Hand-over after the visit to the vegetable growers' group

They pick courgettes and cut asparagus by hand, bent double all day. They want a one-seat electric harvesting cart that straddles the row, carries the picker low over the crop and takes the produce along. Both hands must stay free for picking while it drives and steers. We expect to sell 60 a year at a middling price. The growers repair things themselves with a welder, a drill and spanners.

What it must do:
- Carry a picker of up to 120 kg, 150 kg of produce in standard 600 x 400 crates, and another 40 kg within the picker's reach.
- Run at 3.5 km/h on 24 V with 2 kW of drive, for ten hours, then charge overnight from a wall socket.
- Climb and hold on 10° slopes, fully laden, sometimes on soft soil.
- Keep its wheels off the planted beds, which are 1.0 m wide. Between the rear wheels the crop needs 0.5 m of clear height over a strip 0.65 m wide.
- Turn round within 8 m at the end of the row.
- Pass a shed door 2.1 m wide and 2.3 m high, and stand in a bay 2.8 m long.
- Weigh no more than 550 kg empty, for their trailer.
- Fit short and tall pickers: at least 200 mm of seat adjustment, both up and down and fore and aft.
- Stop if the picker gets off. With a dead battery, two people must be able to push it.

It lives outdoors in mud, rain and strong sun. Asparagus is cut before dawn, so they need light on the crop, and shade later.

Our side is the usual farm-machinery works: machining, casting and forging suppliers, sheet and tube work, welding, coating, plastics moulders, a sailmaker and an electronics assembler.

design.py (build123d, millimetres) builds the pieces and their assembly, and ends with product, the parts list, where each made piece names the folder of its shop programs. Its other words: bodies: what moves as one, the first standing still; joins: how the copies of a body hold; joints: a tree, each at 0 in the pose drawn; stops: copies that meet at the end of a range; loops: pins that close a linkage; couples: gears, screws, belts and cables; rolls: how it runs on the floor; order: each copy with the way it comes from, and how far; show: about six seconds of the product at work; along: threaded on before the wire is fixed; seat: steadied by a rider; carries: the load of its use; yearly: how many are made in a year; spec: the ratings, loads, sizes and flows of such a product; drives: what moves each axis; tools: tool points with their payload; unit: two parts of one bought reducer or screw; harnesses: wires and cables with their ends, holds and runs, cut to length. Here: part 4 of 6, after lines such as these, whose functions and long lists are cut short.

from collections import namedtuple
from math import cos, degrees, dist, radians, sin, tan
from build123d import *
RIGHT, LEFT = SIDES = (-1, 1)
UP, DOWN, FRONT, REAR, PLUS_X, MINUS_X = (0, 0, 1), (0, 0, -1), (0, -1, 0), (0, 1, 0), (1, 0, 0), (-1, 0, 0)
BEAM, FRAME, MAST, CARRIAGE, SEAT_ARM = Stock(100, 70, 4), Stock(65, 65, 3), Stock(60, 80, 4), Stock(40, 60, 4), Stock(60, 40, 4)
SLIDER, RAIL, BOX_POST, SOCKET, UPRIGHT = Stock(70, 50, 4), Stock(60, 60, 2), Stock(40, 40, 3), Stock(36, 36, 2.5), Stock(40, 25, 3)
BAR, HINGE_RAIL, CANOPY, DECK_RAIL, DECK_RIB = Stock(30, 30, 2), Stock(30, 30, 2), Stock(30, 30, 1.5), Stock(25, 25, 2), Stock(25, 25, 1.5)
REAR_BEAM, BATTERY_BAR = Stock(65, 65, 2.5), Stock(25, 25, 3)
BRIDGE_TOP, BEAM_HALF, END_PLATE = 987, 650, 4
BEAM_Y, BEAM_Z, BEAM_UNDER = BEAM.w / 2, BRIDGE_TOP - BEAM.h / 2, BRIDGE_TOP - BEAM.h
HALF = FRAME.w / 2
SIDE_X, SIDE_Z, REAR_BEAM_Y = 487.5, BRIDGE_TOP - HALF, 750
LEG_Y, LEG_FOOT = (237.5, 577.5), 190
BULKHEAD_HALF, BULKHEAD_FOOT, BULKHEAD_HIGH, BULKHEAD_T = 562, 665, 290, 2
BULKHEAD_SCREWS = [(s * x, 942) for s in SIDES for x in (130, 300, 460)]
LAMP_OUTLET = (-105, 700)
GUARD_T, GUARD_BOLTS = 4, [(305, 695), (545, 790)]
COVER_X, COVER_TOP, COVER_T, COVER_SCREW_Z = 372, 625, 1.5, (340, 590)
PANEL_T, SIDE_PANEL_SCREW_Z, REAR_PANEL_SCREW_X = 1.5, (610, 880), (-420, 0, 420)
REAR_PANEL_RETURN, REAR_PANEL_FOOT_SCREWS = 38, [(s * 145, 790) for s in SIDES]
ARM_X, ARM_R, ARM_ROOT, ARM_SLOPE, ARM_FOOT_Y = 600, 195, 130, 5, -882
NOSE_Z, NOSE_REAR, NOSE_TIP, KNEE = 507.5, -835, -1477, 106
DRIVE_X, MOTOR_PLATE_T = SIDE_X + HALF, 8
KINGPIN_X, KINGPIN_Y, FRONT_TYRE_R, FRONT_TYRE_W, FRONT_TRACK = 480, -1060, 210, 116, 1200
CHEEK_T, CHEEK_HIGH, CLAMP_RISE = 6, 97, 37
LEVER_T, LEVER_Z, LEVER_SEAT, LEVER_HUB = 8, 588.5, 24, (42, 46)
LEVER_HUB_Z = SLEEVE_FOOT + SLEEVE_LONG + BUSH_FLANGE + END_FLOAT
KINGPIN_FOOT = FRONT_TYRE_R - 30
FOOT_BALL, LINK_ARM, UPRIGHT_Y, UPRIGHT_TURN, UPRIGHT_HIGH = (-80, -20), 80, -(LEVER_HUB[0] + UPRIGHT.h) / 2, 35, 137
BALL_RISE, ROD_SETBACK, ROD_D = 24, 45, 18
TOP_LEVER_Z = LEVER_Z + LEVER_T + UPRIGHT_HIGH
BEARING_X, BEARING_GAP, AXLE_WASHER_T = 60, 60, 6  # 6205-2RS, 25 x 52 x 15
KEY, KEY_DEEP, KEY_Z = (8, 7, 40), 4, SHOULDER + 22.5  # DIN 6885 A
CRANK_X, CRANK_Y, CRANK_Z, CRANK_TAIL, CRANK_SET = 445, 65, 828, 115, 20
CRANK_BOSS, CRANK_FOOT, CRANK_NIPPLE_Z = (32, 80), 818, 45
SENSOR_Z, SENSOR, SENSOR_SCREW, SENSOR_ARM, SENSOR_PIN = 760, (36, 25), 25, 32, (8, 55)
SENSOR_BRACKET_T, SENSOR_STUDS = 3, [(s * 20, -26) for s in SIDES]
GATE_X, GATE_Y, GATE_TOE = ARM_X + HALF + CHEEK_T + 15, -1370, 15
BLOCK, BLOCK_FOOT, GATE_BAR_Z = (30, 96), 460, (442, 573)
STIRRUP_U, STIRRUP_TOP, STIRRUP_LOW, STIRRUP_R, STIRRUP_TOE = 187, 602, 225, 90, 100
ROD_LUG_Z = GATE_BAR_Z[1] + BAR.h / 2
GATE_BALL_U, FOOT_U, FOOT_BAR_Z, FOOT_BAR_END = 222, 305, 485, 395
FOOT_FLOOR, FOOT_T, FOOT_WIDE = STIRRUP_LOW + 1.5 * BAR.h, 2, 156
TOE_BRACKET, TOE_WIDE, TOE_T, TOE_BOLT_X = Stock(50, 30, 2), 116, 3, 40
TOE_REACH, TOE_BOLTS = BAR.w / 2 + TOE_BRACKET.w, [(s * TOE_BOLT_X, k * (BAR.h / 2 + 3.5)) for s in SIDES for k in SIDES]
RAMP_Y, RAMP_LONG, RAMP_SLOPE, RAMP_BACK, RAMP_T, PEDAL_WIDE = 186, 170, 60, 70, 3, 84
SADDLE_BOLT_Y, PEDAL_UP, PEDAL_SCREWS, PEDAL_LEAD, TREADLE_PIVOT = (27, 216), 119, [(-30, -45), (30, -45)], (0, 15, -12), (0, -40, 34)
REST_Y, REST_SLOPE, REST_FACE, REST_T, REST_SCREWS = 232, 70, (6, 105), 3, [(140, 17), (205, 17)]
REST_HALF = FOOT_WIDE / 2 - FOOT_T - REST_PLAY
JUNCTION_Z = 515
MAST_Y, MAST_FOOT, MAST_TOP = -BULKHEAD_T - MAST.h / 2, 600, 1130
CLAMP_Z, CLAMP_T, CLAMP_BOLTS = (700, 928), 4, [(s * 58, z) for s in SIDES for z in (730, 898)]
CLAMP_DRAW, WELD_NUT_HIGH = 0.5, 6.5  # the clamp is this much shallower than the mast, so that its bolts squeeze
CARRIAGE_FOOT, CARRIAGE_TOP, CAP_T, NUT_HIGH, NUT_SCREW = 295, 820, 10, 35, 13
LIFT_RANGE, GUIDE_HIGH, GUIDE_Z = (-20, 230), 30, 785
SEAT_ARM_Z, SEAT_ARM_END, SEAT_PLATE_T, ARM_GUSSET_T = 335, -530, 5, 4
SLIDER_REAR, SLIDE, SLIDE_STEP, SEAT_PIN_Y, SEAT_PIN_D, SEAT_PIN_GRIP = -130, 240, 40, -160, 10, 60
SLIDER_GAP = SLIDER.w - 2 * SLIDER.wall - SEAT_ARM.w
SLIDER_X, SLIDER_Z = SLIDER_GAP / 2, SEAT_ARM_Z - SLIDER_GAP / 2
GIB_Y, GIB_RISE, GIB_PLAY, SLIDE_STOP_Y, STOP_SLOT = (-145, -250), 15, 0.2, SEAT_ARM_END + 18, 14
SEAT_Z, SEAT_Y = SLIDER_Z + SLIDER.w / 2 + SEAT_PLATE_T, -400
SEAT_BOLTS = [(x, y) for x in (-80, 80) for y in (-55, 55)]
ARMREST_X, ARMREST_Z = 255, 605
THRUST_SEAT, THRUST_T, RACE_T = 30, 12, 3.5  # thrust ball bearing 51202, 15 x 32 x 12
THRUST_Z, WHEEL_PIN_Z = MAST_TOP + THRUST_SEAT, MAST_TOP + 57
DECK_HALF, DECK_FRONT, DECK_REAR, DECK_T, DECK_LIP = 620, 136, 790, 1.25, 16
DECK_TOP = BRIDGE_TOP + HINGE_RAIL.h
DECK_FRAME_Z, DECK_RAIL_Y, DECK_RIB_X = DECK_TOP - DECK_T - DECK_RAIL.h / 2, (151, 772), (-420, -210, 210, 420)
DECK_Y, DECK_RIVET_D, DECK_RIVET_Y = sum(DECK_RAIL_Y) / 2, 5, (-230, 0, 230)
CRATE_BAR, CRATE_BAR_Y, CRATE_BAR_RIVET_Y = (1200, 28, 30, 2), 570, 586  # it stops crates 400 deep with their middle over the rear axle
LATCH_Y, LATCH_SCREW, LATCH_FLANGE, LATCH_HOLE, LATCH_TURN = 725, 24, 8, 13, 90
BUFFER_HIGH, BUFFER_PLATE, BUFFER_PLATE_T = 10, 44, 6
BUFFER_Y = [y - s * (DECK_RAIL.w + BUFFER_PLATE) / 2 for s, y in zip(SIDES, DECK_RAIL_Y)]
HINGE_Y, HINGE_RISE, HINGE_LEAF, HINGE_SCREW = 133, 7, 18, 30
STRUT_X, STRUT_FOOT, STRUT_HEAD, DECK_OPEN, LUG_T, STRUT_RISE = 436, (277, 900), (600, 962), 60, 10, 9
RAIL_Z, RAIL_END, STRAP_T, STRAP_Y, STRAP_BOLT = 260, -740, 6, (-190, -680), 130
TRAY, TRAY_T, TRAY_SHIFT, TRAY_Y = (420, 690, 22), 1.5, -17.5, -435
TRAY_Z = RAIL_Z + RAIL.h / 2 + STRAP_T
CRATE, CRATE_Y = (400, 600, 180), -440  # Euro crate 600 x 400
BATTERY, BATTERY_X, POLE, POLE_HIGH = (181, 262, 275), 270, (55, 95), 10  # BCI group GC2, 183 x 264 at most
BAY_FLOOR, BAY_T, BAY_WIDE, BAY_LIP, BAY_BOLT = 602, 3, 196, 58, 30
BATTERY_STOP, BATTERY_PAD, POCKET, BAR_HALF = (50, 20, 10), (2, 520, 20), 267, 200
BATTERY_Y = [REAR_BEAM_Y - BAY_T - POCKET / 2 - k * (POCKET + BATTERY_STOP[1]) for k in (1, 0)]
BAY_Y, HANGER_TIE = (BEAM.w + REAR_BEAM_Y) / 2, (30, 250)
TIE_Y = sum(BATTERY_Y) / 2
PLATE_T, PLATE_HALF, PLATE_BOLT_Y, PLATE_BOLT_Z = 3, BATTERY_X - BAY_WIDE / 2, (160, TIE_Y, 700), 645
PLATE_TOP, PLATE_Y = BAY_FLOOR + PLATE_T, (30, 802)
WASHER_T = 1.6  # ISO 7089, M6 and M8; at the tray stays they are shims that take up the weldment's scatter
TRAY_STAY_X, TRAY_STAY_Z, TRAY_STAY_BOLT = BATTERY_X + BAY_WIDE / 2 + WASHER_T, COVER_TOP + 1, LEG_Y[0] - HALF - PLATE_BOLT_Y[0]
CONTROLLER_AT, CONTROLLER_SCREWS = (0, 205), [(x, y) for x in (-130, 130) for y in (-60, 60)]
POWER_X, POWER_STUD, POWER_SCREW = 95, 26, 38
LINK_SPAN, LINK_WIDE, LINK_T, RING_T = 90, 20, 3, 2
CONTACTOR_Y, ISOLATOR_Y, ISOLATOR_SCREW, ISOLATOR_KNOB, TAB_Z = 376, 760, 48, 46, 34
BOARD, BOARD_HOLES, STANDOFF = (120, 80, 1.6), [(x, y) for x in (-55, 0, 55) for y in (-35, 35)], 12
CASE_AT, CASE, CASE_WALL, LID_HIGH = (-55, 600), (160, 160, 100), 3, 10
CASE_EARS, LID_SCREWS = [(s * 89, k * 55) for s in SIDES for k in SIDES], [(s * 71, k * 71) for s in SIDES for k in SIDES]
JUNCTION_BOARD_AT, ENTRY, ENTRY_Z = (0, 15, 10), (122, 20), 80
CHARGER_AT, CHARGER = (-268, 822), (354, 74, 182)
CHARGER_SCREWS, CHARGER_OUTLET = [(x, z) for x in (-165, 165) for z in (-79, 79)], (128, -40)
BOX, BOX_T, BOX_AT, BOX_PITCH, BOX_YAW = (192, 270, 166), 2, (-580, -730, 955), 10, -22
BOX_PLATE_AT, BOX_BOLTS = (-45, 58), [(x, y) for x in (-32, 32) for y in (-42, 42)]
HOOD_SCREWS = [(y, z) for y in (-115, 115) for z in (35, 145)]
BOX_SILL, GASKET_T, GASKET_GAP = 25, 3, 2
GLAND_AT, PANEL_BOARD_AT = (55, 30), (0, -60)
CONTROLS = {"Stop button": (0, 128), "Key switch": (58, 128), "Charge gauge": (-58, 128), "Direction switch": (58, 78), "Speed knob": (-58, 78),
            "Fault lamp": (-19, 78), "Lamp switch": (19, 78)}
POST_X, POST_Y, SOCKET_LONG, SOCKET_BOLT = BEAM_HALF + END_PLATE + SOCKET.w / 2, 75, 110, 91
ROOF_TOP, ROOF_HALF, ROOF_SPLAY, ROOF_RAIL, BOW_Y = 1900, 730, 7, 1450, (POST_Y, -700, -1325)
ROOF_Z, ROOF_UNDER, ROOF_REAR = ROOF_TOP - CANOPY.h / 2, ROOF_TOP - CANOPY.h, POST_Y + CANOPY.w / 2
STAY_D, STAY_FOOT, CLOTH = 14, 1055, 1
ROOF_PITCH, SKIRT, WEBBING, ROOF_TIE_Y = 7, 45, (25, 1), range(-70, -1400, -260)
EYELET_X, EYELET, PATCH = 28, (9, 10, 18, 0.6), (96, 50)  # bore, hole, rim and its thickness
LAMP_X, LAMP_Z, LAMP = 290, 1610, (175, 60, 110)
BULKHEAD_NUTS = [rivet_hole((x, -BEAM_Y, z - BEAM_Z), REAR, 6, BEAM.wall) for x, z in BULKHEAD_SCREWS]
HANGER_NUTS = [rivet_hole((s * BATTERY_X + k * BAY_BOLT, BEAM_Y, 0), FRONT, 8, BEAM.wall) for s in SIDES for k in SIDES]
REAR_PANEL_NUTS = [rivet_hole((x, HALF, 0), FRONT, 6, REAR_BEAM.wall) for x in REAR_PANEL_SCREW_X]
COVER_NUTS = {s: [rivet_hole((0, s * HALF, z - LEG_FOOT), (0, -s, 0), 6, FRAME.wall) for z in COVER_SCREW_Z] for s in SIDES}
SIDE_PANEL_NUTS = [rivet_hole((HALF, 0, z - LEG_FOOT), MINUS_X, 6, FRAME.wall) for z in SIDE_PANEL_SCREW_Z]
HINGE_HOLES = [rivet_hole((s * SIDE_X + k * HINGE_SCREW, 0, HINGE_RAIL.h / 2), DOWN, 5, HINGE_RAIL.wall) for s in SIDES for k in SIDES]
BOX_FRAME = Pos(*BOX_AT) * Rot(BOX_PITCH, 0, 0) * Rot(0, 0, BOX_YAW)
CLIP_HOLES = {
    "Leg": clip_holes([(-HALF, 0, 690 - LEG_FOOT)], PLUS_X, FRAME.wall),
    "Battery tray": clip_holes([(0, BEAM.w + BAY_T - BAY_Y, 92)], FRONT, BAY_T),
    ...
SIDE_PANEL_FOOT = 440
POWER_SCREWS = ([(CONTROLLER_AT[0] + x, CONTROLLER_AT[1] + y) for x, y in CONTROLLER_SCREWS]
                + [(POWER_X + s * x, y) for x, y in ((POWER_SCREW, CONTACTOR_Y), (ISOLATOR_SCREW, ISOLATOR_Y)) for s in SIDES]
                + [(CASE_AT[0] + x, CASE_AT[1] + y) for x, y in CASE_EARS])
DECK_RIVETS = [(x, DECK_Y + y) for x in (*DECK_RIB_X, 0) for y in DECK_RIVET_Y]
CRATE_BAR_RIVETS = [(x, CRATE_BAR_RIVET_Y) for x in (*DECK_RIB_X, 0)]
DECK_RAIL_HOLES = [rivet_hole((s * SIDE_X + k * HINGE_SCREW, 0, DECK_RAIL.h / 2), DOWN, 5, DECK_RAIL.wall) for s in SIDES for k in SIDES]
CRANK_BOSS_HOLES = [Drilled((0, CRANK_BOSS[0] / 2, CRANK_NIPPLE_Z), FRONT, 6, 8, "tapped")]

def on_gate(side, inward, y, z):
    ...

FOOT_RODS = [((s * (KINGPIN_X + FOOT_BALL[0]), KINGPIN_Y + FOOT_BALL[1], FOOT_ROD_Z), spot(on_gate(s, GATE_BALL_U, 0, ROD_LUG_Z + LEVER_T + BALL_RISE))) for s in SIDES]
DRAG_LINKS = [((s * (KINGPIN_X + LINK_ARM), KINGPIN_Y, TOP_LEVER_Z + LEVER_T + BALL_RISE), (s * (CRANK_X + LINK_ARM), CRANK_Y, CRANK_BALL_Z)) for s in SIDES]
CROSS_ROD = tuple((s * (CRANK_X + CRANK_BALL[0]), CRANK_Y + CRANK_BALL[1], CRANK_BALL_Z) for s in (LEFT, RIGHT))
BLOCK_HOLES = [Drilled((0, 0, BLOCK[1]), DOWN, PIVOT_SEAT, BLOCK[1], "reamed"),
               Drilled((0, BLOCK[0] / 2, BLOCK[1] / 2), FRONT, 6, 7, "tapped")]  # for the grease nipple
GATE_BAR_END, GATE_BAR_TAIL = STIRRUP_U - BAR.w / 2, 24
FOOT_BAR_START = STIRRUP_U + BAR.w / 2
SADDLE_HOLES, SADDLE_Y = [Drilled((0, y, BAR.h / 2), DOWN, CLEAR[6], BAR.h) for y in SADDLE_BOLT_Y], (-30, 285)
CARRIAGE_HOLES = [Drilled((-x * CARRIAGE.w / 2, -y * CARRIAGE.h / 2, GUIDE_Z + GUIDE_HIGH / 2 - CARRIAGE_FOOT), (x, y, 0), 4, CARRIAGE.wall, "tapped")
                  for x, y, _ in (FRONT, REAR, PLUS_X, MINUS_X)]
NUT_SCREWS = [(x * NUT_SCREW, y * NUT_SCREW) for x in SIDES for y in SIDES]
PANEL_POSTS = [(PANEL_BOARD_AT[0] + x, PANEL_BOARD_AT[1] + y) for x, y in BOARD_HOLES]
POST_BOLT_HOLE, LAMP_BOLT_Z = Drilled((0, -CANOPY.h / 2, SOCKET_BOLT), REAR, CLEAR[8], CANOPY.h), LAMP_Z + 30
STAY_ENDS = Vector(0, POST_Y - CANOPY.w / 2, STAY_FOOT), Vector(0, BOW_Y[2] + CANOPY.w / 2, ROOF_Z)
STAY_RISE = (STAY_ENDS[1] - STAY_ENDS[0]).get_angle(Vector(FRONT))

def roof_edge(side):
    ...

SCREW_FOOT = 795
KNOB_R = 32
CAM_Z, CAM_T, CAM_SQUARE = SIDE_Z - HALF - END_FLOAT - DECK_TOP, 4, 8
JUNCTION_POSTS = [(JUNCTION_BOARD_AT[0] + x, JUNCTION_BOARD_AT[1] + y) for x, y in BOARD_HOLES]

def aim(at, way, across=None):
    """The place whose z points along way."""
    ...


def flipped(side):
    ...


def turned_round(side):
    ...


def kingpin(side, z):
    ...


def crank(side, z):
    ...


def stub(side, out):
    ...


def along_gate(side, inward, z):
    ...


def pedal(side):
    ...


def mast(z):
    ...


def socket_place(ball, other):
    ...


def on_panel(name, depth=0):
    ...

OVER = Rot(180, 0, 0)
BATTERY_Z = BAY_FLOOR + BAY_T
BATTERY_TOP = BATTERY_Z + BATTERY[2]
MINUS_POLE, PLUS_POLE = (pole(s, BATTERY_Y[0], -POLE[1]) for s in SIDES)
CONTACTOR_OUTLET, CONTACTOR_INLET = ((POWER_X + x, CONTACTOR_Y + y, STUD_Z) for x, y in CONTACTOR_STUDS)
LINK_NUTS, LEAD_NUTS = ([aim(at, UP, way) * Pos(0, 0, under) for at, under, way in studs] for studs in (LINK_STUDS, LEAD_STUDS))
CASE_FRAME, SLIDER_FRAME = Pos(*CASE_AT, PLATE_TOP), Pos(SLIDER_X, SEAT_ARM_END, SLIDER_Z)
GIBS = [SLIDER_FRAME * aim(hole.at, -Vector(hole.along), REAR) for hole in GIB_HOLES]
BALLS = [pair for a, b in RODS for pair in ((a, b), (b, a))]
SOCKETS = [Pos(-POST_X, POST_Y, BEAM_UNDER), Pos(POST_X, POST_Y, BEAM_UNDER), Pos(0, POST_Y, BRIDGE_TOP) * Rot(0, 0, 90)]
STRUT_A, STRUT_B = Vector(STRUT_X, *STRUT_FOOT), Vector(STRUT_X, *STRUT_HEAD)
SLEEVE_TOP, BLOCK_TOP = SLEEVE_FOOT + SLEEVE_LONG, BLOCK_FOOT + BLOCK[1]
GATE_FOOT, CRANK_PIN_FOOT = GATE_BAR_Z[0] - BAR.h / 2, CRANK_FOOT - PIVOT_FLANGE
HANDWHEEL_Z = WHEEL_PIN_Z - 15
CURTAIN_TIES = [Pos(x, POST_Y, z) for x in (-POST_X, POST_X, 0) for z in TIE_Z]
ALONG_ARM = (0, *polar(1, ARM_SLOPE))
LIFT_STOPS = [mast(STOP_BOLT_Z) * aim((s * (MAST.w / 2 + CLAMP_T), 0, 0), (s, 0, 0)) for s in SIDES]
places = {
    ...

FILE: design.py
    "Kingpin": [kingpin(s, KINGPIN_FOOT) for s in SIDES],
    "Stub axle": [stub(s, 0) for s in SIDES],
    "Lever key": [kingpin(s, KINGPIN_FOOT + KEY_Z) * Pos(LEVER_SEAT / 2 - KEY_DEEP, 0, 0) for s in SIDES],
    "Lever hub": [kingpin(s, LEVER_HUB_Z) for s in SIDES],
    "Steering lever": [kingpin(s, LEVER_Z + LEVER_T / 2) * flipped(s) for s in SIDES],
    "Lever upright": [kingpin(s, LEVER_Z + LEVER_T) * Rot(0, 0, s * UPRIGHT_TURN) * Pos(0, UPRIGHT_Y, 0) for s in SIDES],
    "Top lever": [kingpin(s, TOP_LEVER_Z + LEVER_T / 2) * flipped(s) for s in SIDES],
    "Kingpin washer": [kingpin(s, LEVER_HUB_Z + LEVER_HUB[1]) for s in SIDES],
    "Kingpin nut": [kingpin(s, LEVER_HUB_Z + LEVER_HUB[1] + AXLE_WASHER_T) for s in SIDES],
    "Nut cap": [kingpin(s, LEVER_HUB_Z + LEVER_HUB[1] + AXLE_WASHER_T) for s in SIDES],
    "Wheel bearing inner": [stub(s, BEARING_X + x) for s in SIDES for x in (0, 15 + BEARING_GAP)],
    "Wheel bearing outer": [stub(s, BEARING_X + x) for s in SIDES for x in (0, 15 + BEARING_GAP)],
    "Bearing spacer": [stub(s, BEARING_X + 15) for s in SIDES],
    "Front rim": [stub(s, FRONT_TRACK / 2 - KINGPIN_X) for s in SIDES],
    "Front tyre": [stub(s, FRONT_TRACK / 2 - KINGPIN_X) for s in SIDES],
    "Axle washer": [stub(s, BEARING_X + BEARING_GAP + 30) for s in SIDES],
    "Axle nut": [stub(s, BEARING_X + BEARING_GAP + 30 + AXLE_WASHER_T) for s in SIDES],
    # Linkage
    "Bell crank": [crank(s, CRANK_Z + LEVER_T / 2) * flipped(s) for s in SIDES],
    "Crank boss": [crank(s, CRANK_FOOT) for s in SIDES],
    "Crank bush": [at for s in SIDES for at in (crank(s, CRANK_FOOT + CRANK_BOSS[1]), crank(s, CRANK_FOOT) * OVER)],
    "Crank nipple": [crank(s, CRANK_FOOT) * aim(CRANK_BOSS_HOLES[0].at, REAR) for s in SIDES],
    "Crank washer": [crank(s, CRANK_PIN_FOOT) * OVER for s in SIDES],
    "Crank nut": [crank(s, CRANK_PIN_FOOT - 2) * OVER for s in SIDES],
    "Sensor pin": [crank(LEFT, CRANK_Z + LEVER_T + 4 - SENSOR_PIN[1]) * Pos(0, SENSOR_ARM, 0)],
    "Sensor bracket": [crank(LEFT, SENSOR_Z)],
    "Sensor stud": [aim((CRANK_X + x, -BULKHEAD_T, SENSOR_Z + z), REAR) for x, z in SENSOR_STUDS],
    "Sensor nut": [aim((CRANK_X + x, SENSOR_BRACKET_T, SENSOR_Z + z), REAR) for x, z in SENSOR_STUDS],
    "Sensor clinch nut": [crank(LEFT, SENSOR_Z - SENSOR_BRACKET_T) * Pos(s * SENSOR_SCREW, 0, 0) * OVER for s in SIDES],
    "Steering sensor": [crank(LEFT, SENSOR_Z)],
    "Sensor fork": [crank(LEFT, SENSOR_Z)],
    "Sensor screw": [crank(LEFT, SENSOR_Z + 4) * Pos(s * SENSOR_SCREW, 0, 0) for s in SIDES],
    "Foot rod": [socket_place(*rod) * aim((ROD_SETBACK, 0, 0), PLUS_X) for rod in FOOT_RODS],
    "Drag link": [socket_place(*rod) * aim((ROD_SETBACK, 0, 0), PLUS_X) for rod in DRAG_LINKS],
    "Cross rod": [socket_place(*CROSS_ROD) * aim((ROD_SETBACK, 0, 0), PLUS_X)],
    "Ball socket": [socket_place(*pair) for pair in BALLS],
    "Ball stud": [Pos(ball) * Pos(0, 0, -BALL_RISE) for ball, _ in BALLS],
    "Jam nut": [socket_place(*pair) * aim((ROD_SETBACK - 6, 0, 0), PLUS_X, REAR) for pair in BALLS],
    "Stud nut": [Pos(ball) * Pos(0, 0, -BALL_RISE - LEVER_T) * OVER for ball, _ in BALLS],
    # Foot gates
    "Inner gate cheek": [Pos(s * (ARM_X - HALF - CHEEK_T / 2), GATE_Y, NOSE_Z) for s in SIDES],
    "Outer gate cheek": [Pos(s * (ARM_X + HALF + CHEEK_T / 2), GATE_Y, NOSE_Z) for s in SIDES],
    "Pivot block": [Pos(s * GATE_X, GATE_Y, BLOCK_FOOT) for s in SIDES],
    "Gate bush": [at for s in SIDES for at in (on_gate(s, 0, 0, BLOCK_TOP), on_gate(s, 0, 0, BLOCK_FOOT) * OVER)],
    "Gate nipple": [Pos(s * GATE_X, GATE_Y, BLOCK_FOOT) * aim(BLOCK_HOLES[1].at, REAR) for s in SIDES],
    "Gate pin": [on_gate(s, 0, 0, GATE_FOOT + BAR.wall) for s in SIDES],
    "Gate washer": [on_gate(s, 0, 0, GATE_FOOT) * OVER for s in SIDES],
    "Gate nut": [on_gate(s, 0, 0, GATE_FOOT - 2) * OVER for s in SIDES],
    "Lower gate bar": [along_gate(s, 0, GATE_BAR_Z[0]) for s in SIDES],
    "Gate bar": [along_gate(s, 0, GATE_BAR_Z[1]) for s in SIDES],
    "Stirrup": [along_gate(s, STIRRUP_U, STIRRUP_TOP) for s in SIDES],
    "Foot bar": [along_gate(s, FOOT_BAR_START, FOOT_BAR_Z) for s in SIDES],
    "Foot saddle": [on_gate(s, FOOT_U, 0, STIRRUP_LOW + BAR.h) for s in SIDES],
    "Rod lug": [along_gate(s, STIRRUP_U, ROD_LUG_Z) for s in SIDES],

    "Gate plug": [at for s in SIDES for at in (
        *(along_gate(s, -GATE_BAR_TAIL, z) * Rot(0, -90, 0) for z in GATE_BAR_Z), along_gate(s, FOOT_BAR_END, FOOT_BAR_Z) * Rot(0, 90, 0),
        along_gate(s, STIRRUP_U, STIRRUP_TOP), along_gate(s, STIRRUP_U + STIRRUP_R + STIRRUP_TOE, STIRRUP_LOW) * Rot(0, 90, 0),
        *(on_gate(s, FOOT_U, y, STIRRUP_LOW + BAR.h) * Rot(-90 * k, 0, 0) for k, y in zip(SIDES, SADDLE_Y)))],
    "Toe bracket": [on_gate(s, FOOT_U, TOE_REACH - TOE_BRACKET.w / 2, FOOT_BAR_Z) for s in SIDES],
    "Toe bracket plug": [on_gate(s, FOOT_U, TOE_REACH - TOE_BRACKET.w / 2, FOOT_BAR_Z) * aim((k * TOE_WIDE / 2, 0, 0), (k, 0, 0), REAR) for s in SIDES for k in SIDES],
    "Toe clamp": [on_gate(s, FOOT_U, -BAR.w / 2, FOOT_BAR_Z) for s in SIDES],
    "Toe plate": [on_gate(s, FOOT_U, TOE_REACH, FOOT_BAR_Z) for s in SIDES],
    "Toe plate screw": [on_gate(s, FOOT_U + u, TOE_REACH + TOE_T, FOOT_BAR_Z + z) * Rot(-90, 0, 0) for s in SIDES for u, z in TOE_BOLTS],
    "Toe plate nut": [on_gate(s, FOOT_U + u, -BAR.w / 2 - TOE_T, FOOT_BAR_Z + z) * Rot(90, 0, 0) for s in SIDES for u, z in TOE_BOLTS],
    "Pedal box": [on_gate(RIGHT, FOOT_U, 0, FOOT_FLOOR)],
    "Foot plate": [on_gate(LEFT, FOOT_U, 0, FOOT_FLOOR)],
    "Pedal ramp": [on_gate(s, FOOT_U, 0, FOOT_FLOOR + FOOT_T) for s in SIDES],
    "Saddle screw": [on_gate(s, FOOT_U, y, FOOT_FLOOR + FOOT_T + RAMP_T) for s in SIDES for y in SADDLE_BOLT_Y],
    "Saddle nut": [on_gate(s, FOOT_U, y, FOOT_FLOOR - BAR.h) * OVER for s in SIDES for y in SADDLE_BOLT_Y],
    "Pedal base": [pedal(s) for s in SIDES],
    "Pedal treadle": [pedal(s) * Pos(*TREADLE_PIVOT) for s in SIDES],
    "Pedal screw": [pedal(s) * Pos(*at, -RAMP_T) * OVER for s in SIDES for at in PEDAL_SCREWS],
    "Heel rest": [on_gate(RIGHT, FOOT_U, 0, FOOT_FLOOR + FOOT_T)],
    "Heel rest screw": [on_gate(RIGHT, FOOT_U, y, FOOT_FLOOR + FOOT_T + z) * aim((k * FOOT_WIDE / 2, 0, 0), (k, 0, 0)) for k in SIDES for y, z in REST_SCREWS],
    "Heel rest nut": [on_gate(RIGHT, FOOT_U, y, FOOT_FLOOR + FOOT_T + z) * aim((k * (REST_HALF - REST_T), 0, 0), (-k, 0, 0))
                      for k in SIDES for y, z in REST_SCREWS],
    "Pedal junction box": [on_gate(RIGHT, STIRRUP_U, -BAR.w / 2, JUNCTION_Z)],
    "Junction box screw": [on_gate(RIGHT, STIRRUP_U, -BAR.w / 2 - 30, JUNCTION_Z) * Rot(90, 0, 0)],
    "Junction box nut": [on_gate(RIGHT, STIRRUP_U, BAR.w / 2, JUNCTION_Z) * Rot(-90, 0, 0)],
    # Panels and trays
    "Bulkhead": [Pos(0, 0, BULKHEAD_FOOT)],
    "Bulkhead screw": [aim((x, -BULKHEAD_T, z), FRONT) for x, z in BULKHEAD_SCREWS],
    "Bulkhead grommet": [aim((LAMP_OUTLET[0], -BULKHEAD_T, LAMP_OUTLET[1]), FRONT)],
    "Splash guard": [Pos(0, -BULKHEAD_T, BULKHEAD_FOOT)],
    "Guard washer": [aim((x, -BULKHEAD_T - GUARD_T, z), FRONT) for x, z in GUARD_BOLTS],
    "Guard bolt": [aim((x, -BULKHEAD_T - GUARD_T - 2, z), FRONT) for x, z in GUARD_BOLTS],
    "Guard nut": [aim((x, 0, z), REAR) for x, z in GUARD_BOLTS],
    "Charger": [Pos(CHARGER_AT[0], -BULKHEAD_T, CHARGER_AT[1])],
    "Charger clinch nut": [aim((CHARGER_AT[0] + x, 0, CHARGER_AT[1] + z), REAR) for x, z in CHARGER_SCREWS],
    "Charger screw": [aim((CHARGER_AT[0] + x, -BULKHEAD_T - CHARGER[1], CHARGER_AT[1] + z), FRONT) for x, z in CHARGER_SCREWS],
    "Leg cover": [Pos(s * COVER_X, sum(LEG_Y) / 2, LEG_FOOT) * turned_round(s) for s in SIDES],
    "Cover screw": [aim((s * SIDE_X, y + k * (HALF + COVER_T), z), (0, k, 0)) for s in SIDES for y, k in zip(LEG_Y, SIDES) for z in COVER_SCREW_Z],
    "Side panel": [Pos(s * (DRIVE_X + PANEL_T / 2), 0, SIDE_PANEL_FOOT) for s in SIDES],
    "Side panel screw": [aim((s * (DRIVE_X + PANEL_T), y, z), (s, 0, 0)) for s in SIDES for y in LEG_Y for z in SIDE_PANEL_SCREW_Z],
    "Rear panel": [Pos(0, REAR_BEAM_Y + FRAME.w, BAY_FLOOR)],
    "Rear panel screw": [aim((x, REAR_BEAM_Y + FRAME.w + PANEL_T, SIDE_Z), REAR) for x in REAR_PANEL_SCREW_X],
    "Rear panel foot screw": [Pos(x, y, BAY_FLOOR - PANEL_T) * OVER for x, y in REAR_PANEL_FOOT_SCREWS],
    "Side tray": [Pos(s * SIDE_X + TRAY_SHIFT, TRAY_Y, TRAY_Z) for s in SIDES],
    "Tray screw": [Pos(s * SIDE_X + k * STRAP_BOLT, y, TRAY_Z + TRAY_T) for s in SIDES for k in SIDES for y in STRAP_Y],
    "Crate": [Pos(SIDE_X + TRAY_SHIFT, CRATE_Y, TRAY_Z + TRAY_T)],
    # Batteries and power electrics
    "Battery tray": [Pos(s * BATTERY_X, BAY_Y, BAY_FLOOR) for s in SIDES],
    "Front hanger bolt": [aim((s * BATTERY_X + k * BAY_BOLT, BEAM.w + BAY_T, BEAM_Z), REAR) for s in SIDES for k in SIDES],
    "Rear hanger bolt": [aim((s * BATTERY_X + k * BAY_BOLT, REAR_BEAM_Y + REAR_BEAM.wall, BEAM_Z), REAR) for s in SIDES for k in SIDES],
    "Rear hanger nut": [aim((s * BATTERY_X + k * BAY_BOLT, REAR_BEAM_Y - BAY_T, BEAM_Z), FRONT) for s in SIDES for k in SIDES],
    "Tray stay": [Pos(s * TRAY_STAY_X, LEG_Y[0] - HALF, TRAY_STAY_Z) * turned_round(s) for s in SIDES],
    "Stay shim": [aim((s * TRAY_STAY_X, PLATE_BOLT_Y[0], PLATE_BOLT_Z), (-s, 0, 0)) for s in SIDES],
    "Stay screw": [aim((s * (TRAY_STAY_X - WASHER_T - BAY_T), PLATE_BOLT_Y[0], PLATE_BOLT_Z), (-s, 0, 0)) for s in SIDES],
    "Stay nut": [aim((s * (TRAY_STAY_X + BAY_T), PLATE_BOLT_Y[0], PLATE_BOLT_Z), (s, 0, 0)) for s in SIDES],
    "Weld nut": [Pos(s * BATTERY_X, TIE_Y, BATTERY_Z) for s in SIDES],
    "Battery stop": [Pos(s * BATTERY_X + k * 50, y - (POCKET + BATTERY_STOP[1]) / 2, BATTERY_Z) for s in SIDES for k in SIDES for y in BATTERY_Y],
    "Battery pad": [Pos(s * BATTERY_X + k * (BAY_WIDE / 2 - BAY_T - BATTERY_PAD[0] / 2), TIE_Y, BATTERY_Z + 18) for s in SIDES for k in SIDES],
    "Battery": [Pos(s * BATTERY_X, y, BATTERY_Z) * turned_round(-s) for s in SIDES for y in BATTERY_Y],
    "Battery tie rod": [Pos(s * BATTERY_X, TIE_Y, BATTERY_Z + 318) for s in SIDES],
    "Battery bar": [Pos(s * BATTERY_X, TIE_Y, BATTERY_TOP + BATTERY_BAR.h / 2) for s in SIDES],
    "Bar plug": [aim((s * BATTERY_X, TIE_Y + k * BAR_HALF, BATTERY_TOP + BATTERY_BAR.h / 2), (0, k, 0), UP) for s in SIDES for k in SIDES],
    "Battery bar nut": [Pos(s * BATTERY_X, TIE_Y, BATTERY_TOP + BATTERY_BAR.h) for s in SIDES],
    "Controller plate": [Pos(0, BAY_Y, BAY_FLOOR)],
    "Plate screw": [aim((s * (PLATE_HALF + BAY_T), y, PLATE_BOLT_Z), (s, 0, 0)) for s in SIDES for y in PLATE_BOLT_Y],
    "Plate nut": [aim((s * (PLATE_HALF - PLATE_T), y, PLATE_BOLT_Z), (-s, 0, 0)) for s in SIDES for y in PLATE_BOLT_Y],
    "Plate clinch nut": [*(Pos(x, y, BAY_FLOOR) * OVER for x, y in POWER_SCREWS), *(Pos(x, y, PLATE_TOP) for x, y in REAR_PANEL_FOOT_SCREWS)],
    "Power screw": [Pos(x, y, PLATE_TOP + 4) for x, y in POWER_SCREWS],
    "Motor controller": [Pos(*CONTROLLER_AT, PLATE_TOP)],
    "Contactor": [Pos(POWER_X, CONTACTOR_Y, PLATE_TOP)],
    "Isolator switch": [Pos(POWER_X, ISOLATOR_Y, PLATE_TOP)],
    "Main fuse": [Pos(PLUS_POLE)],
    "Tap fuse": [Pos(CONTACTOR_INLET) * Pos(0, 0, RING_T)],
    "Copper link": [Pos(CONTACTOR_OUTLET) * Pos(0, -LINK_SPAN / 2, 0)],
    "Link nut": LINK_NUTS,
    "Terminal nut": LEAD_NUTS,
    "Twin terminal boot": LEAD_NUTS[:1],
    "Terminal boot": LEAD_NUTS[1:] + LINK_NUTS,
    "Board case": [CASE_FRAME],
    "Cable entry": [CASE_FRAME * Pos(0, -CASE[1] / 2, ENTRY_Z)],
    "Case lid": [CASE_FRAME * Pos(0, 0, CASE[2])],
    "Lid screw": [CASE_FRAME * Pos(x, y, CASE[2] + LID_HIGH) for x, y in LID_SCREWS],
    "Junction board": [CASE_FRAME * Pos(JUNCTION_BOARD_AT)],
    "Junction board screw": [CASE_FRAME * Pos(x, y, JUNCTION_BOARD_AT[2] + BOARD[2]) for x, y in JUNCTION_POSTS],
    # Control box
    "Control box": [BOX_FRAME],
    "Box screw": [BOX_FRAME * Pos(*BOX_PLATE_AT) * Pos(x, y, BOX_T) for x, y in BOX_BOLTS],
    "Box clinch nut": [BOX_FRAME * aim((s * (BOX[0] / 2 - BOX_T), y, z), (-s, 0, 0)) for s in SIDES for y, z in HOOD_SCREWS],
    "Box gasket": [BOX_FRAME],
    "Box hood": [BOX_FRAME],
    "Hood screw": [BOX_FRAME * aim((s * (BOX[0] / 2 + GASKET_GAP + BOX_T), y, z), (s, 0, 0)) for s in SIDES for y, z in HOOD_SCREWS],
    "Box standoff": [BOX_FRAME * Pos(*at) for at in PANEL_POSTS],
    "Panel board": [BOX_FRAME * Pos(*PANEL_BOARD_AT, STANDOFF)],
    "Panel board screw": [BOX_FRAME * Pos(x, y, STANDOFF + BOARD[2]) for x, y in PANEL_POSTS],
    "Cable gland": [BOX_FRAME * Pos(*GLAND_AT) * OVER],
    "Gland nut": [BOX_FRAME * Pos(*GLAND_AT, BOX_T)],
    **{name: [on_panel(name)] for name in CONTROLS},
    "Panel nut": [on_panel(name, BOX_T) for name in CONTROLS],
    # Seat lift
    "Mast": [mast(MAST_FOOT)],
    "Mast clamp": [Pos(0, -BULKHEAD_T, sum(CLAMP_Z) / 2) * flipped(s) for s in SIDES],
    "Mast bolt": [aim((x, -BULKHEAD_T - CLAMP_DRAW - CLAMP_T, z), FRONT) for x, z in CLAMP_BOLTS],
    "Clamp weld nut": LIFT_STOPS,
    "Lift stop washer": [at * Pos(0, 0, WELD_NUT_HIGH) for at in LIFT_STOPS],
    "Lift stop bolt": [at * Pos(0, 0, WELD_NUT_HIGH + WASHER_T) for at in LIFT_STOPS],
    "Seat carriage": [mast(CARRIAGE_FOOT)],
    "Carriage cap": [mast(CARRIAGE_TOP)],
    "Upper guide": [mast(GUIDE_Z)],
    "Upper guide screw": [mast(CARRIAGE_FOOT) * aim(hole.at, -Vector(hole.along)) for hole in CARRIAGE_HOLES],
    "Lower guide": [mast(MAST_FOOT)],
    "Lower guide screw": [mast(MAST_FOOT + 15) * aim((s * MAST.w / 2, 0, 0), (s, 0, 0)) for s in SIDES],
    "Lift nut": [mast(CARRIAGE_TOP + CAP_T)],
    "Lift nut screw": [mast(CARRIAGE_TOP + CAP_T + NUT_HIGH) * Pos(*at) for at in NUT_SCREWS],
    "Lift screw": [mast(SCREW_FOOT)],
    "Thrust housing": [mast(MAST_TOP)],
    "Housing screw": [mast(MAST_TOP - 11) * aim((s * MAST.w / 2, 0, 0), (s, 0, 0)) for s in SIDES],
    "Thrust bearing": [mast(THRUST_Z)],
    "Thrust washer": [mast(THRUST_Z + THRUST_T - RACE_T)],
    "Handwheel": [mast(HANDWHEEL_Z)],
    "Handwheel pin": [mast(WHEEL_PIN_Z) * aim((-15, 0, 0), PLUS_X)],
    "Crank knob": [mast(HANDWHEEL_Z + 50) * Pos(0, -KNOB_R, 0)],
    "Seat arm": [Pos(0, SEAT_ARM_END, SEAT_ARM_Z)],
    "Arm gusset": [mast(SEAT_ARM_Z) * Pos(s * (SEAT_ARM.h + ARM_GUSSET_T) / 2, 0, 0) for s in SIDES],
    "Slide stop screw": [Pos(0, SLIDE_STOP_Y, SEAT_ARM_Z - SEAT_ARM.w / 2) * OVER],
    "Seat slider": [SLIDER_FRAME],
    "Slider cap": [SLIDER_FRAME],
    "Gib screw": [at * Pos(0, 0, GIB_PLAY - SLIDER_GAP - SLIDER.wall) for at in GIBS],
    "Gib nut": GIBS,
    "Seat pin": [aim((SLIDER_X - SLIDER.h / 2, SEAT_PIN_Y, SEAT_ARM_Z), MINUS_X)],
    "Seat plate": [Pos(0, SEAT_Y, SEAT_Z - SEAT_PLATE_T)],
    "Seat": [Pos(0, SEAT_Y, SEAT_Z)],
    "Seat bolt": [Pos(x, SEAT_Y + y, SEAT_Z - SEAT_PLATE_T) * OVER for x, y in SEAT_BOLTS],
    "Armrest": [Pos(s * ARMREST_X, SEAT_Y, ARMREST_Z) for s in SIDES],
    "Armrest screw": [Pos(s * ARMREST_X, SEAT_Y + k * 50, ARMREST_Z - SEAT_PLATE_T) * OVER for s in SIDES for k in SIDES],
    # Deck
    "Deck": [Pos(0, DECK_FRONT, DECK_TOP - DECK_T)],
    "Deck rail": [Pos(0, DECK_RAIL_Y[0], DECK_FRAME_Z)],
    "Deck rear rail": [Pos(0, DECK_RAIL_Y[1], DECK_FRAME_Z)],
    "Deck rib": [Pos(x, DECK_Y, DECK_FRAME_Z) for x in DECK_RIB_X],
    "Centre rib": [Pos(0, DECK_Y, DECK_FRAME_Z)],
    "Deck rivet": [Pos(x, y, DECK_TOP) for x, y in DECK_RIVETS],
    "Crate bar": [Pos(0, CRATE_BAR_Y, DECK_TOP)],
    "Crate bar rivet": [Pos(x, y, DECK_TOP + CRATE_BAR[3]) for x, y in CRATE_BAR_RIVETS],
    "Deck lug": [Pos(STRUT_B - (STRUT_RISE + LUG_T / 2, 0, 0))],
    "Deck plug": [aim((s * (DECK_HALF - 6), y, DECK_FRAME_Z), (s, 0, 0), UP) for y in DECK_RAIL_Y for s in SIDES],
    "Deck buffer": [Pos(s * SIDE_X, y, BRIDGE_TOP) for s in SIDES for y in BUFFER_Y],
    "Buffer plate": [Pos(s * SIDE_X, y, BRIDGE_TOP + BUFFER_HIGH) * turned_round(s) for s in SIDES for y in BUFFER_Y],
    "Latch body": [Pos(0, LATCH_Y, DECK_TOP)],
    "Latch handle": [Pos(0, LATCH_Y, DECK_TOP)],
    "Latch cam": [Pos(0, LATCH_Y, DECK_TOP)],
    "Cam screw": [Pos(0, LATCH_Y, DECK_TOP + CAM_Z - CAM_T) * OVER],
    "Latch screw": [Pos(s * LATCH_SCREW, LATCH_Y, DECK_TOP - DECK_T) * OVER for s in SIDES],
    "Hinge fixed leaf": [Pos(s * SIDE_X, HINGE_Y, DECK_TOP + HINGE_RISE) for s in SIDES],
    "Hinge moving leaf": [Pos(s * SIDE_X, HINGE_Y, DECK_TOP + HINGE_RISE) for s in SIDES],
    "Hinge rail screw": [Pos(hole.at[0], HINGE_Y - HINGE_LEAF, DECK_TOP + 5) for hole in HINGE_HOLES],
    "Hinge deck screw": [Pos(hole.at[0], HINGE_Y + HINGE_LEAF, DECK_TOP + 5) for hole in HINGE_HOLES],
    "Strut bolt": [aim(STRUT_A + (STRUT_RISE, 0, 0), MINUS_X), aim(STRUT_B - (STRUT_RISE, 0, 0), PLUS_X)],
    "Gas spring tube": [aim(STRUT_B, STRUT_A - STRUT_B, MINUS_X)],
    "Gas spring rod": [aim(STRUT_A, STRUT_A - STRUT_B, MINUS_X)],
    # Canopy
    "Canopy post": SOCKETS[:2],
    "Centre post": SOCKETS[2:],
    "Post bolt": [at * aim((0, -SOCKET.h / 2, SOCKET_BOLT), FRONT) for at in SOCKETS],
    "Post nut": [at * aim((0, SOCKET.h / 2, SOCKET_BOLT), REAR) for at in SOCKETS],
    "Roof rail": [roof_edge(s) * Pos(-s * CANOPY.w / 2, 0, ROOF_Z) for s in SIDES],
    "Roof plug": [roof_edge(s) * aim((-s * CANOPY.w / 2, -ROOF_RAIL, ROOF_Z), FRONT, UP) for s in SIDES],
    "Rear bow": [Pos(0, BOW_Y[0], ROOF_Z)],
    "Middle bow": [Pos(0, BOW_Y[1], ROOF_Z)],
    "Front bow": [Pos(0, BOW_Y[2], ROOF_Z)],
    "Ridge tube": [Pos(0, 0, ROOF_TOP)],
    "Canopy stay": [Pos(STAY_ENDS[0] + (s * POST_X, 0, 0)) * Rot(-STAY_RISE, 0, 0) for s in SIDES],
    "Lamp post": [Pos(LAMP_X, BOW_Y[1], LAMP_BOLT_Z - 20)],
    "Work lamp": [Pos(LAMP_X, BOW_Y[1] - CANOPY.w / 2, LAMP_Z)],
    "Lamp bolt": [aim((LAMP_X, BOW_Y[1] - CANOPY.w / 2 + CANOPY.wall, LAMP_BOLT_Z), REAR)],
    "Rear curtain": [Pos(0, ROOF_REAR, ROOF_TOP)],
    "Right curtain": [roof_edge(RIGHT) * Pos(-WEBBING[1], 0, ROOF_TOP + WEBBING[1])],
    "Left curtain": [roof_edge(LEFT) * Pos(WEBBING[1], 0, ROOF_TOP + WEBBING[1])],
    "Roof tarpaulin": [Pos(0, ROOF_REAR, ROOF_TOP)],
    "Curtain tie": CURTAIN_TIES,
    "Curtain patch": [at * Pos(0, CANOPY.h / 2 + CLOTH, 0) for at in CURTAIN_TIES],
    "Eyelet": [at * aim((s * EYELET_X, CANOPY.h / 2, 0), REAR) for at in CURTAIN_TIES for s in SIDES],
    "Roof tie": [roof_edge(s) * aim((-s * CANOPY.w / 2, y, ROOF_Z), REAR, (-s, 0, 0)) for s in SIDES for y in ROOF_TIE_Y],
}


def place_of(copy):
    name, _, number = copy.rpartition("-")
    return places[name][int(number) - 1]


# Cable clips: their bore, the wall they snap into, and the copies that carry them, with the way the cable runs on each
CLIPS = {"Large cable clip": (15.7, FRAME.wall, {"Leg-1": REAR, "Leg-3": REAR, "Battery tray-1": PLUS_X, "Battery tray-2": PLUS_X}),
         "Cable clip": (15.3, FRAME.wall, {"Arm-1": ALONG_ARM}),
         "Small cable clip": (5.7, FRAME.wall, {"Mast post-1": PLUS_X, "Arm-2": ALONG_ARM}),
         "Canopy cable clip": (5.6, CANOPY.wall, {"Centre post-1": UP, "Rear bow-1": PLUS_X, "Roof rail-2": REAR, "Middle bow-1": PLUS_X, "Lamp post-1": UP})}
clips_on = {}
for name, (_, _, hosts) in CLIPS.items():
    for host, way in hosts.items():
        for hole in CLIP_HOLES[host[:-2]]:
            places.setdefault(name, []).append(place_of(host) * aim(hole.at, -Vector(hole.along), way))
            clips_on.setdefault(host, []).append(f"{name}-{len(places[name])}")


# Rivet nuts: their thread, the wall they are set in, and the copies that carry them, with the holes used on each
RIVET_NUTS = {"Bulkhead rivet nut": (6, BEAM.wall, {"Front beam-1": BULKHEAD_NUTS}),
              "Hanger rivet nut": (8, BEAM.wall, {"Front beam-1": HANGER_NUTS}),
              "Panel rivet nut": (6, FRAME.wall, {f"Leg-{k}": COVER_NUTS[s] + SIDE_PANEL_NUTS for k, s in enumerate((1, -1, -1, 1), 1)}),
              "Rear rivet nut": (6, REAR_BEAM.wall, {"Rear beam-1": REAR_PANEL_NUTS}),
              "Hinge rivet nut": (5, HINGE_RAIL.wall, {"Hinge rail-1": HINGE_HOLES, "Deck rail-1": DECK_RAIL_HOLES})}
nuts_in = {}
for name, (_, _, hosts) in RIVET_NUTS.items():
    for host, holes in hosts.items():
        for hole in holes:
            places.setdefault(name, []).append(place_of(host) * aim(hole.at, -Vector(hole.along)))
            nuts_in.setdefault(host, []).append(f"{name}-{len(places[name])}")


def placed(name, piece):
    return [at * piece for at in places[name]]


# ---------------------------------------------------------------- bodies, joins and order
NAMED = {RIGHT: "right", LEFT: "left"}


def copies(*names, side=None):
    """The copies of these pieces, on one side if it is given; a copy's own name stands for itself."""
    found = []
    for name in names:
        found += [f"{name}-{k}" for k, at in enumerate(places[name], 1) if side is None or at.position.X * side > 1] if name in places else [name]
    return found


def pointing(at, way=UP):
    return [round(v, 6) for v in (at * Pos(way)).position - at.position]


def rod_end(k, *names):
    return [f"{name}-{k}" for name in names]


ROD_BODIES = ["right foot rod", "left foot rod", "right drag link", "left drag link", "cross rod"]
ROD_COPIES = copies("Foot rod", "Drag link", "Cross rod")
STUD_BODIES = ["right knuckle", "right gate", "left knuckle", "left gate", "right knuckle", "right crank", "left knuckle", "left crank", "left crank", "right crank"]
SIDE_BODIES = {
    "rear wheel": ("Reducer output", "Hub key", "Rear hub", "Hub end plate", "Hub bolt", "Rear rim", "Rear tyre", "Wheel bolt"),
    "rotor": ("Reducer worm", "Motor armature", "Brake disc"),
    "brake lever": ("Brake lever",),
    "knuckle": ("Kingpin", "Stub axle", "Lever key", "Lever hub", "Steering lever", "Lever upright", "Top lever", "Kingpin washer", "Kingpin nut",
                "Nut cap", "Wheel bearing inner", "Bearing spacer", "Axle washer", "Axle nut"),
    "front wheel": ("Front rim", "Front tyre", "Wheel bearing outer"),
    "crank": ("Bell crank", "Crank boss", "Crank bush", "Crank nipple", "Sensor pin"),
    "gate": ("Gate pin", "Gate washer", "Gate nut", "Lower gate bar", "Gate bar", "Stirrup", "Foot bar", "Foot saddle", "Rod lug", "Gate plug", "Toe bracket",
             "Toe bracket plug", "Toe clamp", "Toe plate", "Toe plate screw", "Toe plate nut", "Pedal box", "Foot plate", "Pedal ramp", "Saddle screw", "Saddle nut",
             "Pedal base", "Pedal screw", "Heel rest", "Heel rest screw", "Heel rest nut", "Pedal junction box", "Junction box screw", "Junction box nut"),
    "treadle": ("Pedal treadle",)}
bodies = {
    "frame": ["Front beam-1"],
    **{f"{NAMED[s]} {body}": copies(*names, side=s) for s in SIDES for body, names in SIDE_BODIES.items()},
    **{body: [ROD_COPIES[k], *rod_end(2 * k + 1, "Ball socket", "Jam nut"), *rod_end(2 * k + 2, "Ball socket", "Jam nut")] for k, body in enumerate(ROD_BODIES)},
    "carriage": copies("Seat carriage", "Carriage cap", "Upper guide", "Upper guide screw", "Lift nut", "Lift nut screw", "Seat arm", "Arm gusset", "Slide stop screw"),
    "seat": copies("Seat slider", "Slider cap", "Gib screw", "Gib nut", "Seat plate", "Seat", "Seat bolt", "Armrest", "Armrest screw"),
    "seat pin": copies("Seat pin"),
    "sensor fork": copies("Sensor fork"),
    "lift screw": copies("Lift screw", "Thrust washer", "Handwheel", "Handwheel pin", "Crank knob"),
    "deck": copies("Deck", "Deck rail", "Deck rear rail", "Deck rib", "Centre rib", "Deck rivet", "Crate bar", "Crate bar rivet", "Deck plug", "Buffer plate", "Deck buffer", "Hinge moving leaf", "Hinge deck screw",
                   "Deck lug", "Strut bolt-2", "Latch body", "Latch screw", *nuts_in["Deck rail-1"]),
    "latch handle": copies("Latch handle", "Latch cam", "Cam screw"),
    "gas spring tube": copies("Gas spring tube"),
    "gas spring rod": copies("Gas spring rod")}
for k, body in enumerate(STUD_BODIES, 1):
    bodies[body] += rod_end(k, "Ball stud", "Stud nut")


def joined(how, host, *names):
    return [[copy, host, how] for copy in copies(*names)]


def joined_each_side(how, host, *names):
    return [[a, b, how] for s in SIDES for a in copies(*names, side=s) for b in copies(host, side=s)]


# Welds are MAG seams; the weld nuts are projection-welded. Screws without a lock nut go in with thread lock.
# The nuts on electric studs have no thread lock: their captive spring washers keep them tight
joins = [
    *joined("weld", "Front beam-1", "Beam end plate", "Side beam", "Arm", "Lifting eye", "Canopy socket-3", "Mast post", "Mast plate", "Mast gusset", "Crank sleeve"),
    *joined("weld", "Rear beam-1", "Side beam"), *joined("weld", "Hinge rail-1", "Side beam", "Gutter"), *joined("weld", "Mast post-1", "Mast plate", "Mast gusset"),
    *joined("weld", "Gutter-1", "Side beam", "Gutter spout"),
    *joined("weld", "Leg-3", "Strut lug"), *joined("weld", "Box post-1", "Arm-1", "Box plate"),
    *joined_each_side("weld", "Beam end plate", "Canopy socket"), *joined_each_side("weld", "Leg", "Side beam", "Motor plate"),
    *joined("weld", "Leg-1", "Tray rail-1", "Tray stay-1"), *joined("weld", "Leg-3", "Tray rail-2", "Tray stay-2"),
    *joined_each_side("weld", "Tray rail", "Tray strap", "Crate stop"),
    *joined_each_side("weld", "Arm", "Nose tube", "Knee gusset"), *joined_each_side("weld", "Nose tube", "Knee gusset"),
    *joined_each_side("press", "Nose tube", "Large tube plug", "Nose entry plug"), *joined("press", "Rear beam-1", "Rear beam plug"),
    *joined_each_side("press", "Tray rail", "Rail plug"), *joined_each_side("press", "Crate stop", "Stop plug"),
    *[[plug, tube, "press"] for s in SIDES
      for plug, tube in zip(copies("Gate plug", side=s), copies("Lower gate bar", "Gate bar", "Foot bar", "Stirrup", "Stirrup", "Foot saddle", "Foot saddle", side=s))],
    *joined("press", "Hinge rail-1", "Hinge rail plug"), *joined_each_side("press", "Head box", "Head plug"), *joined_each_side("press", "Roof rail", "Roof plug"),
    *joined("press", "Deck rail-1", "Deck plug-1", "Deck plug-2"), *joined("press", "Deck rear rail-1", "Deck plug-3", "Deck plug-4"),
    *joined_each_side("press", "Battery bar", "Bar plug"),
    *[[clip, host, "snap"] for host, clips in clips_on.items() for clip in clips], *[[nut, host, "stake"] for host, nuts in nuts_in.items() for nut in nuts],
    *joined_each_side("snap", "Arm", "Conduit clip"), *joined("tie", "Arm-1", "Arm tie"),
    *joined_each_side("snap", "Nose tube", "Nose grommet"), *joined("snap", "Bulkhead-1", "Bulkhead grommet"),
    *joined_each_side("weld", "Head box", "Inner head cheek", "Kingpin sleeve", "Stop peg"), *joined_each_side("press", "Kingpin sleeve", "Kingpin bush"),
    *joined_each_side("weld", "Inner head cheek", "Head weld nut"),
    *joined_each_side("weld", "Kingpin", "Stub axle"), *joined_each_side("weld", "Steering lever", "Lever hub", "Lever upright"),
    *joined_each_side("weld", "Lever upright", "Lever hub", "Top lever"), *joined_each_side("press", "Kingpin nut", "Nut cap"),
    *joined_each_side("press", "Front rim", "Wheel bearing outer"),
    *joined_each_side("weld", "Crank boss", "Bell crank"), *joined_each_side("press", "Crank boss", "Crank bush"),
    *joined("weld", "Bell crank-2", "Sensor pin"), *joined("press", "Sensor bracket-1", "Sensor clinch nut"), *joined("press", "Heel rest-1", "Heel rest nut"),
    *joined_each_side("weld", "Foot bar", "Toe bracket"), *joined_each_side("press", "Toe bracket", "Toe bracket plug"),
    *joined_each_side("weld", "Pivot block", "Outer gate cheek"), *joined_each_side("press", "Pivot block", "Gate bush"),
    *joined_each_side("weld", "Stirrup", "Lower gate bar", "Gate bar", "Foot bar", "Foot saddle", "Rod lug"),
    *joined_each_side("weld", "Battery tray", "Weld nut", "Battery stop"), *joined_each_side("glue", "Battery tray", "Battery pad"), ["Crate-1", "Side tray-2", "rests"],
    *joined("press", "Bulkhead-1", "Charger clinch nut", "Sensor stud"), *joined("press", "Controller plate-1", "Plate clinch nut"),
    *[[boot, nut, "press"] for boot, nut in zip(copies("Twin terminal boot", "Terminal boot"), copies("Terminal nut", "Link nut"))],
    *joined("press", "Control box-1", "Box clinch nut", "Box standoff"), *joined("glue", "Control box-1", "Box gasket"),
    *joined("weld", "Seat carriage-1", "Carriage cap", "Seat arm", "Arm gusset"), *joined("weld", "Seat arm-1", "Arm gusset"),
    *joined("weld", "Seat slider-1", "Seat plate", "Slider cap"),
    *joined("press", "Lift screw-1", "Handwheel pin"),
    *joined("weld", "Deck rail-1", "Deck rib", "Centre rib"), *joined("weld", "Deck rear rail-1", "Deck rib", "Centre rib"), *joined("stake", "Deck-1", "Deck rivet"),
    *[[rivet, copies("Deck rib", "Centre rib")[k // len(DECK_RIVET_Y)], "stake"] for k, rivet in enumerate(copies("Deck rivet"))],
    *joined("stake", "Crate bar-1", "Crate bar rivet"), *joined("stake", "Deck-1", "Crate bar rivet"),
    *[[rivet, rib, "stake"] for rivet, rib in zip(copies("Crate bar rivet"), copies("Deck rib", "Centre rib"))],
    *joined("weld", "Deck rail-1", "Buffer plate-1", "Buffer plate-3"), *joined("weld", "Deck rear rail-1", "Buffer plate-2", "Buffer plate-4"),
    *joined("weld", "Deck rib-1", "Buffer plate-1", "Buffer plate-2"), *joined("weld", "Deck rib-4", "Buffer plate-3", "Buffer plate-4", "Deck lug"),
    *joined("weld", "Mast clamp-1", "Mast clamp-2", "Clamp weld nut-1"), *joined("weld", "Mast clamp-2", "Clamp weld nut-2"),
    *joined("weld", "Rear bow-1", "Canopy post", "Centre post", "Roof rail", "Ridge tube"), *joined("weld", "Middle bow-1", "Roof rail", "Lamp post"),
    *joined("weld", "Front bow-1", "Roof rail", "Canopy stay", "Ridge tube"), *joined_each_side("weld", "Canopy post", "Canopy stay"),
    *joined("sew", "Roof tarpaulin-1", "Rear curtain", "Right curtain", "Left curtain"), *joined("sew", "Rear curtain-1", "Right curtain", "Left curtain", "Curtain patch"),
    *joined("stake", "Rear curtain-1", "Eyelet"), *[[copies("Curtain tie")[k // 2], eyelet, "tie"] for k, eyelet in enumerate(copies("Eyelet"))],
    *[[tie, copies("Canopy post", "Centre post")[k // 2], "tie"] for k, tie in enumerate(copies("Curtain tie"))],
    *joined_each_side("sew", "Right curtain", "Roof tie"), *joined_each_side("sew", "Left curtain", "Roof tie"), *joined_each_side("tie", "Roof rail", "Roof tie")]

OUT, IN, BACK = "from outside", "from the middle", "against its own z"

def put(names, way=None, travel=100, side=None):
    """Steps for the copies of these pieces; without a way, each comes along its own z."""
    steps = []
    for name in names.split(", "):
        by_way = {}
        for copy in copies(name, side=side):
            at = place_of(copy)
            outward = 1 if at.position.X > 0 else -1
            ways = {None: pointing(at), BACK: pointing(at, DOWN), OUT: (outward, 0, 0), IN: (-outward, 0, 0)}
            by_way.setdefault(tuple(ways.get(way, way)), []).append(copy)
        steps += [{"put": these, "from": list(direction), "travel": travel} for direction, these in by_way.items()]
    return steps


def clip_steps(*hosts):
    return put(", ".join(clip for host in hosts for clip in clips_on[host]))


def rivet_steps(*hosts):
    return put(", ".join(nut for host in hosts for nut in nuts_in[host]), travel=40)


def together(these, *moves):
    return [{"put": these, "path": [list(move) for move in moves]}]


def group(name, steps, *moves):
    return [{"group": name, "steps": steps}, *together(["@" + name], *moves)]


def rod_steps(k, *moves):
    first, second = 2 * k + 1, 2 * k + 2
    way = Vector(pointing(place_of(ROD_COPIES[k]))) * 80
    far_end = [{"put": rod_end(second, "Ball socket", "Ball stud")}, *put(f"Jam nut-{second}")]
    steps = [{"put": rod_end(first, "Ball socket", "Ball stud")}, *put(f"Jam nut-{first}, {ROD_COPIES[k]}"), *group(f"{ROD_BODIES[k]} end", far_end, way)]
    return [*group(ROD_BODIES[k], steps, (0, 0, 28), *moves), *put(f"Stud nut-{first}, Stud nut-{second}", travel=25)]


def drive_steps(s):
    gearmotor = copies("Right reducer case", "Left reducer case", "Reducer output", "Reducer bearing", "Reducer seal", "Reducer worm", "Motor stator", "Motor armature", side=s)
    braked = [{"put": gearmotor}, *together(copies("Brake magnet", "Brake disc", "Brake lever", side=s), (0, 0, 60)), *put("Brake screw", side=s), *put("Hub key", UP, side=s)]
    return [*group(f"{NAMED[s]} gearmotor", braked, (0, 0, -170), (-s * 280, 0, 0), (0, 900, 0)), *put("Reducer bolt, Rear hub, Hub end plate, Hub bolt", side=s)]


def head_steps(s):
    name = NAMED[s]
    head = [*put("Head box", side=s), *put("Kingpin sleeve, Stop peg", UP, 300, s), *group(f"{name} head cheek", put("Inner head cheek, Head weld nut", side=s), (s * 100, 0, 0)),
            *put("Kingpin bush, Grease nipple, Head plug, Wing screw", side=s)]
    knuckle = [*put("Kingpin", side=s), *put("Stub axle", side=s)]
    lever = put("Steering lever, Lever hub, Lever upright, Top lever", UP, side=s)
    whole = [*head, *group(f"{name} knuckle", knuckle, (0, 0, -340)), *put("Lever key", PLUS_X, 15, s), *group(f"{name} lever", lever, (0, 0, 100)),
             *put("Kingpin washer, Kingpin nut, Nut cap", travel=150, side=s)]
    pivot = [*put("Outer gate cheek, Pivot block", OUT, side=s), *put("Gate bush, Gate nipple", side=s)]
    bell = [*put("Crank boss", side=s), *put("Bell crank, Sensor pin", DOWN, side=s), *put("Crank bush, Crank nipple", side=s)]
    return [*group(f"{name} wheel head", whole, (-s * 300, 0, 0)), *put("Outer head cheek", OUT, side=s), *put("Inner gate cheek", IN, side=s),
            *group(f"{name} gate pivot", pivot, (s * 100, 0, 0)), *put("Clamp bolt", side=s), *put("Clamp nut", travel=20, side=s),
            *put("Crank pin, Crank set screw", travel=220, side=s), *group(f"{name} bell crank", bell, (0, 0, -130)), *put("Crank washer, Crank nut", side=s)]
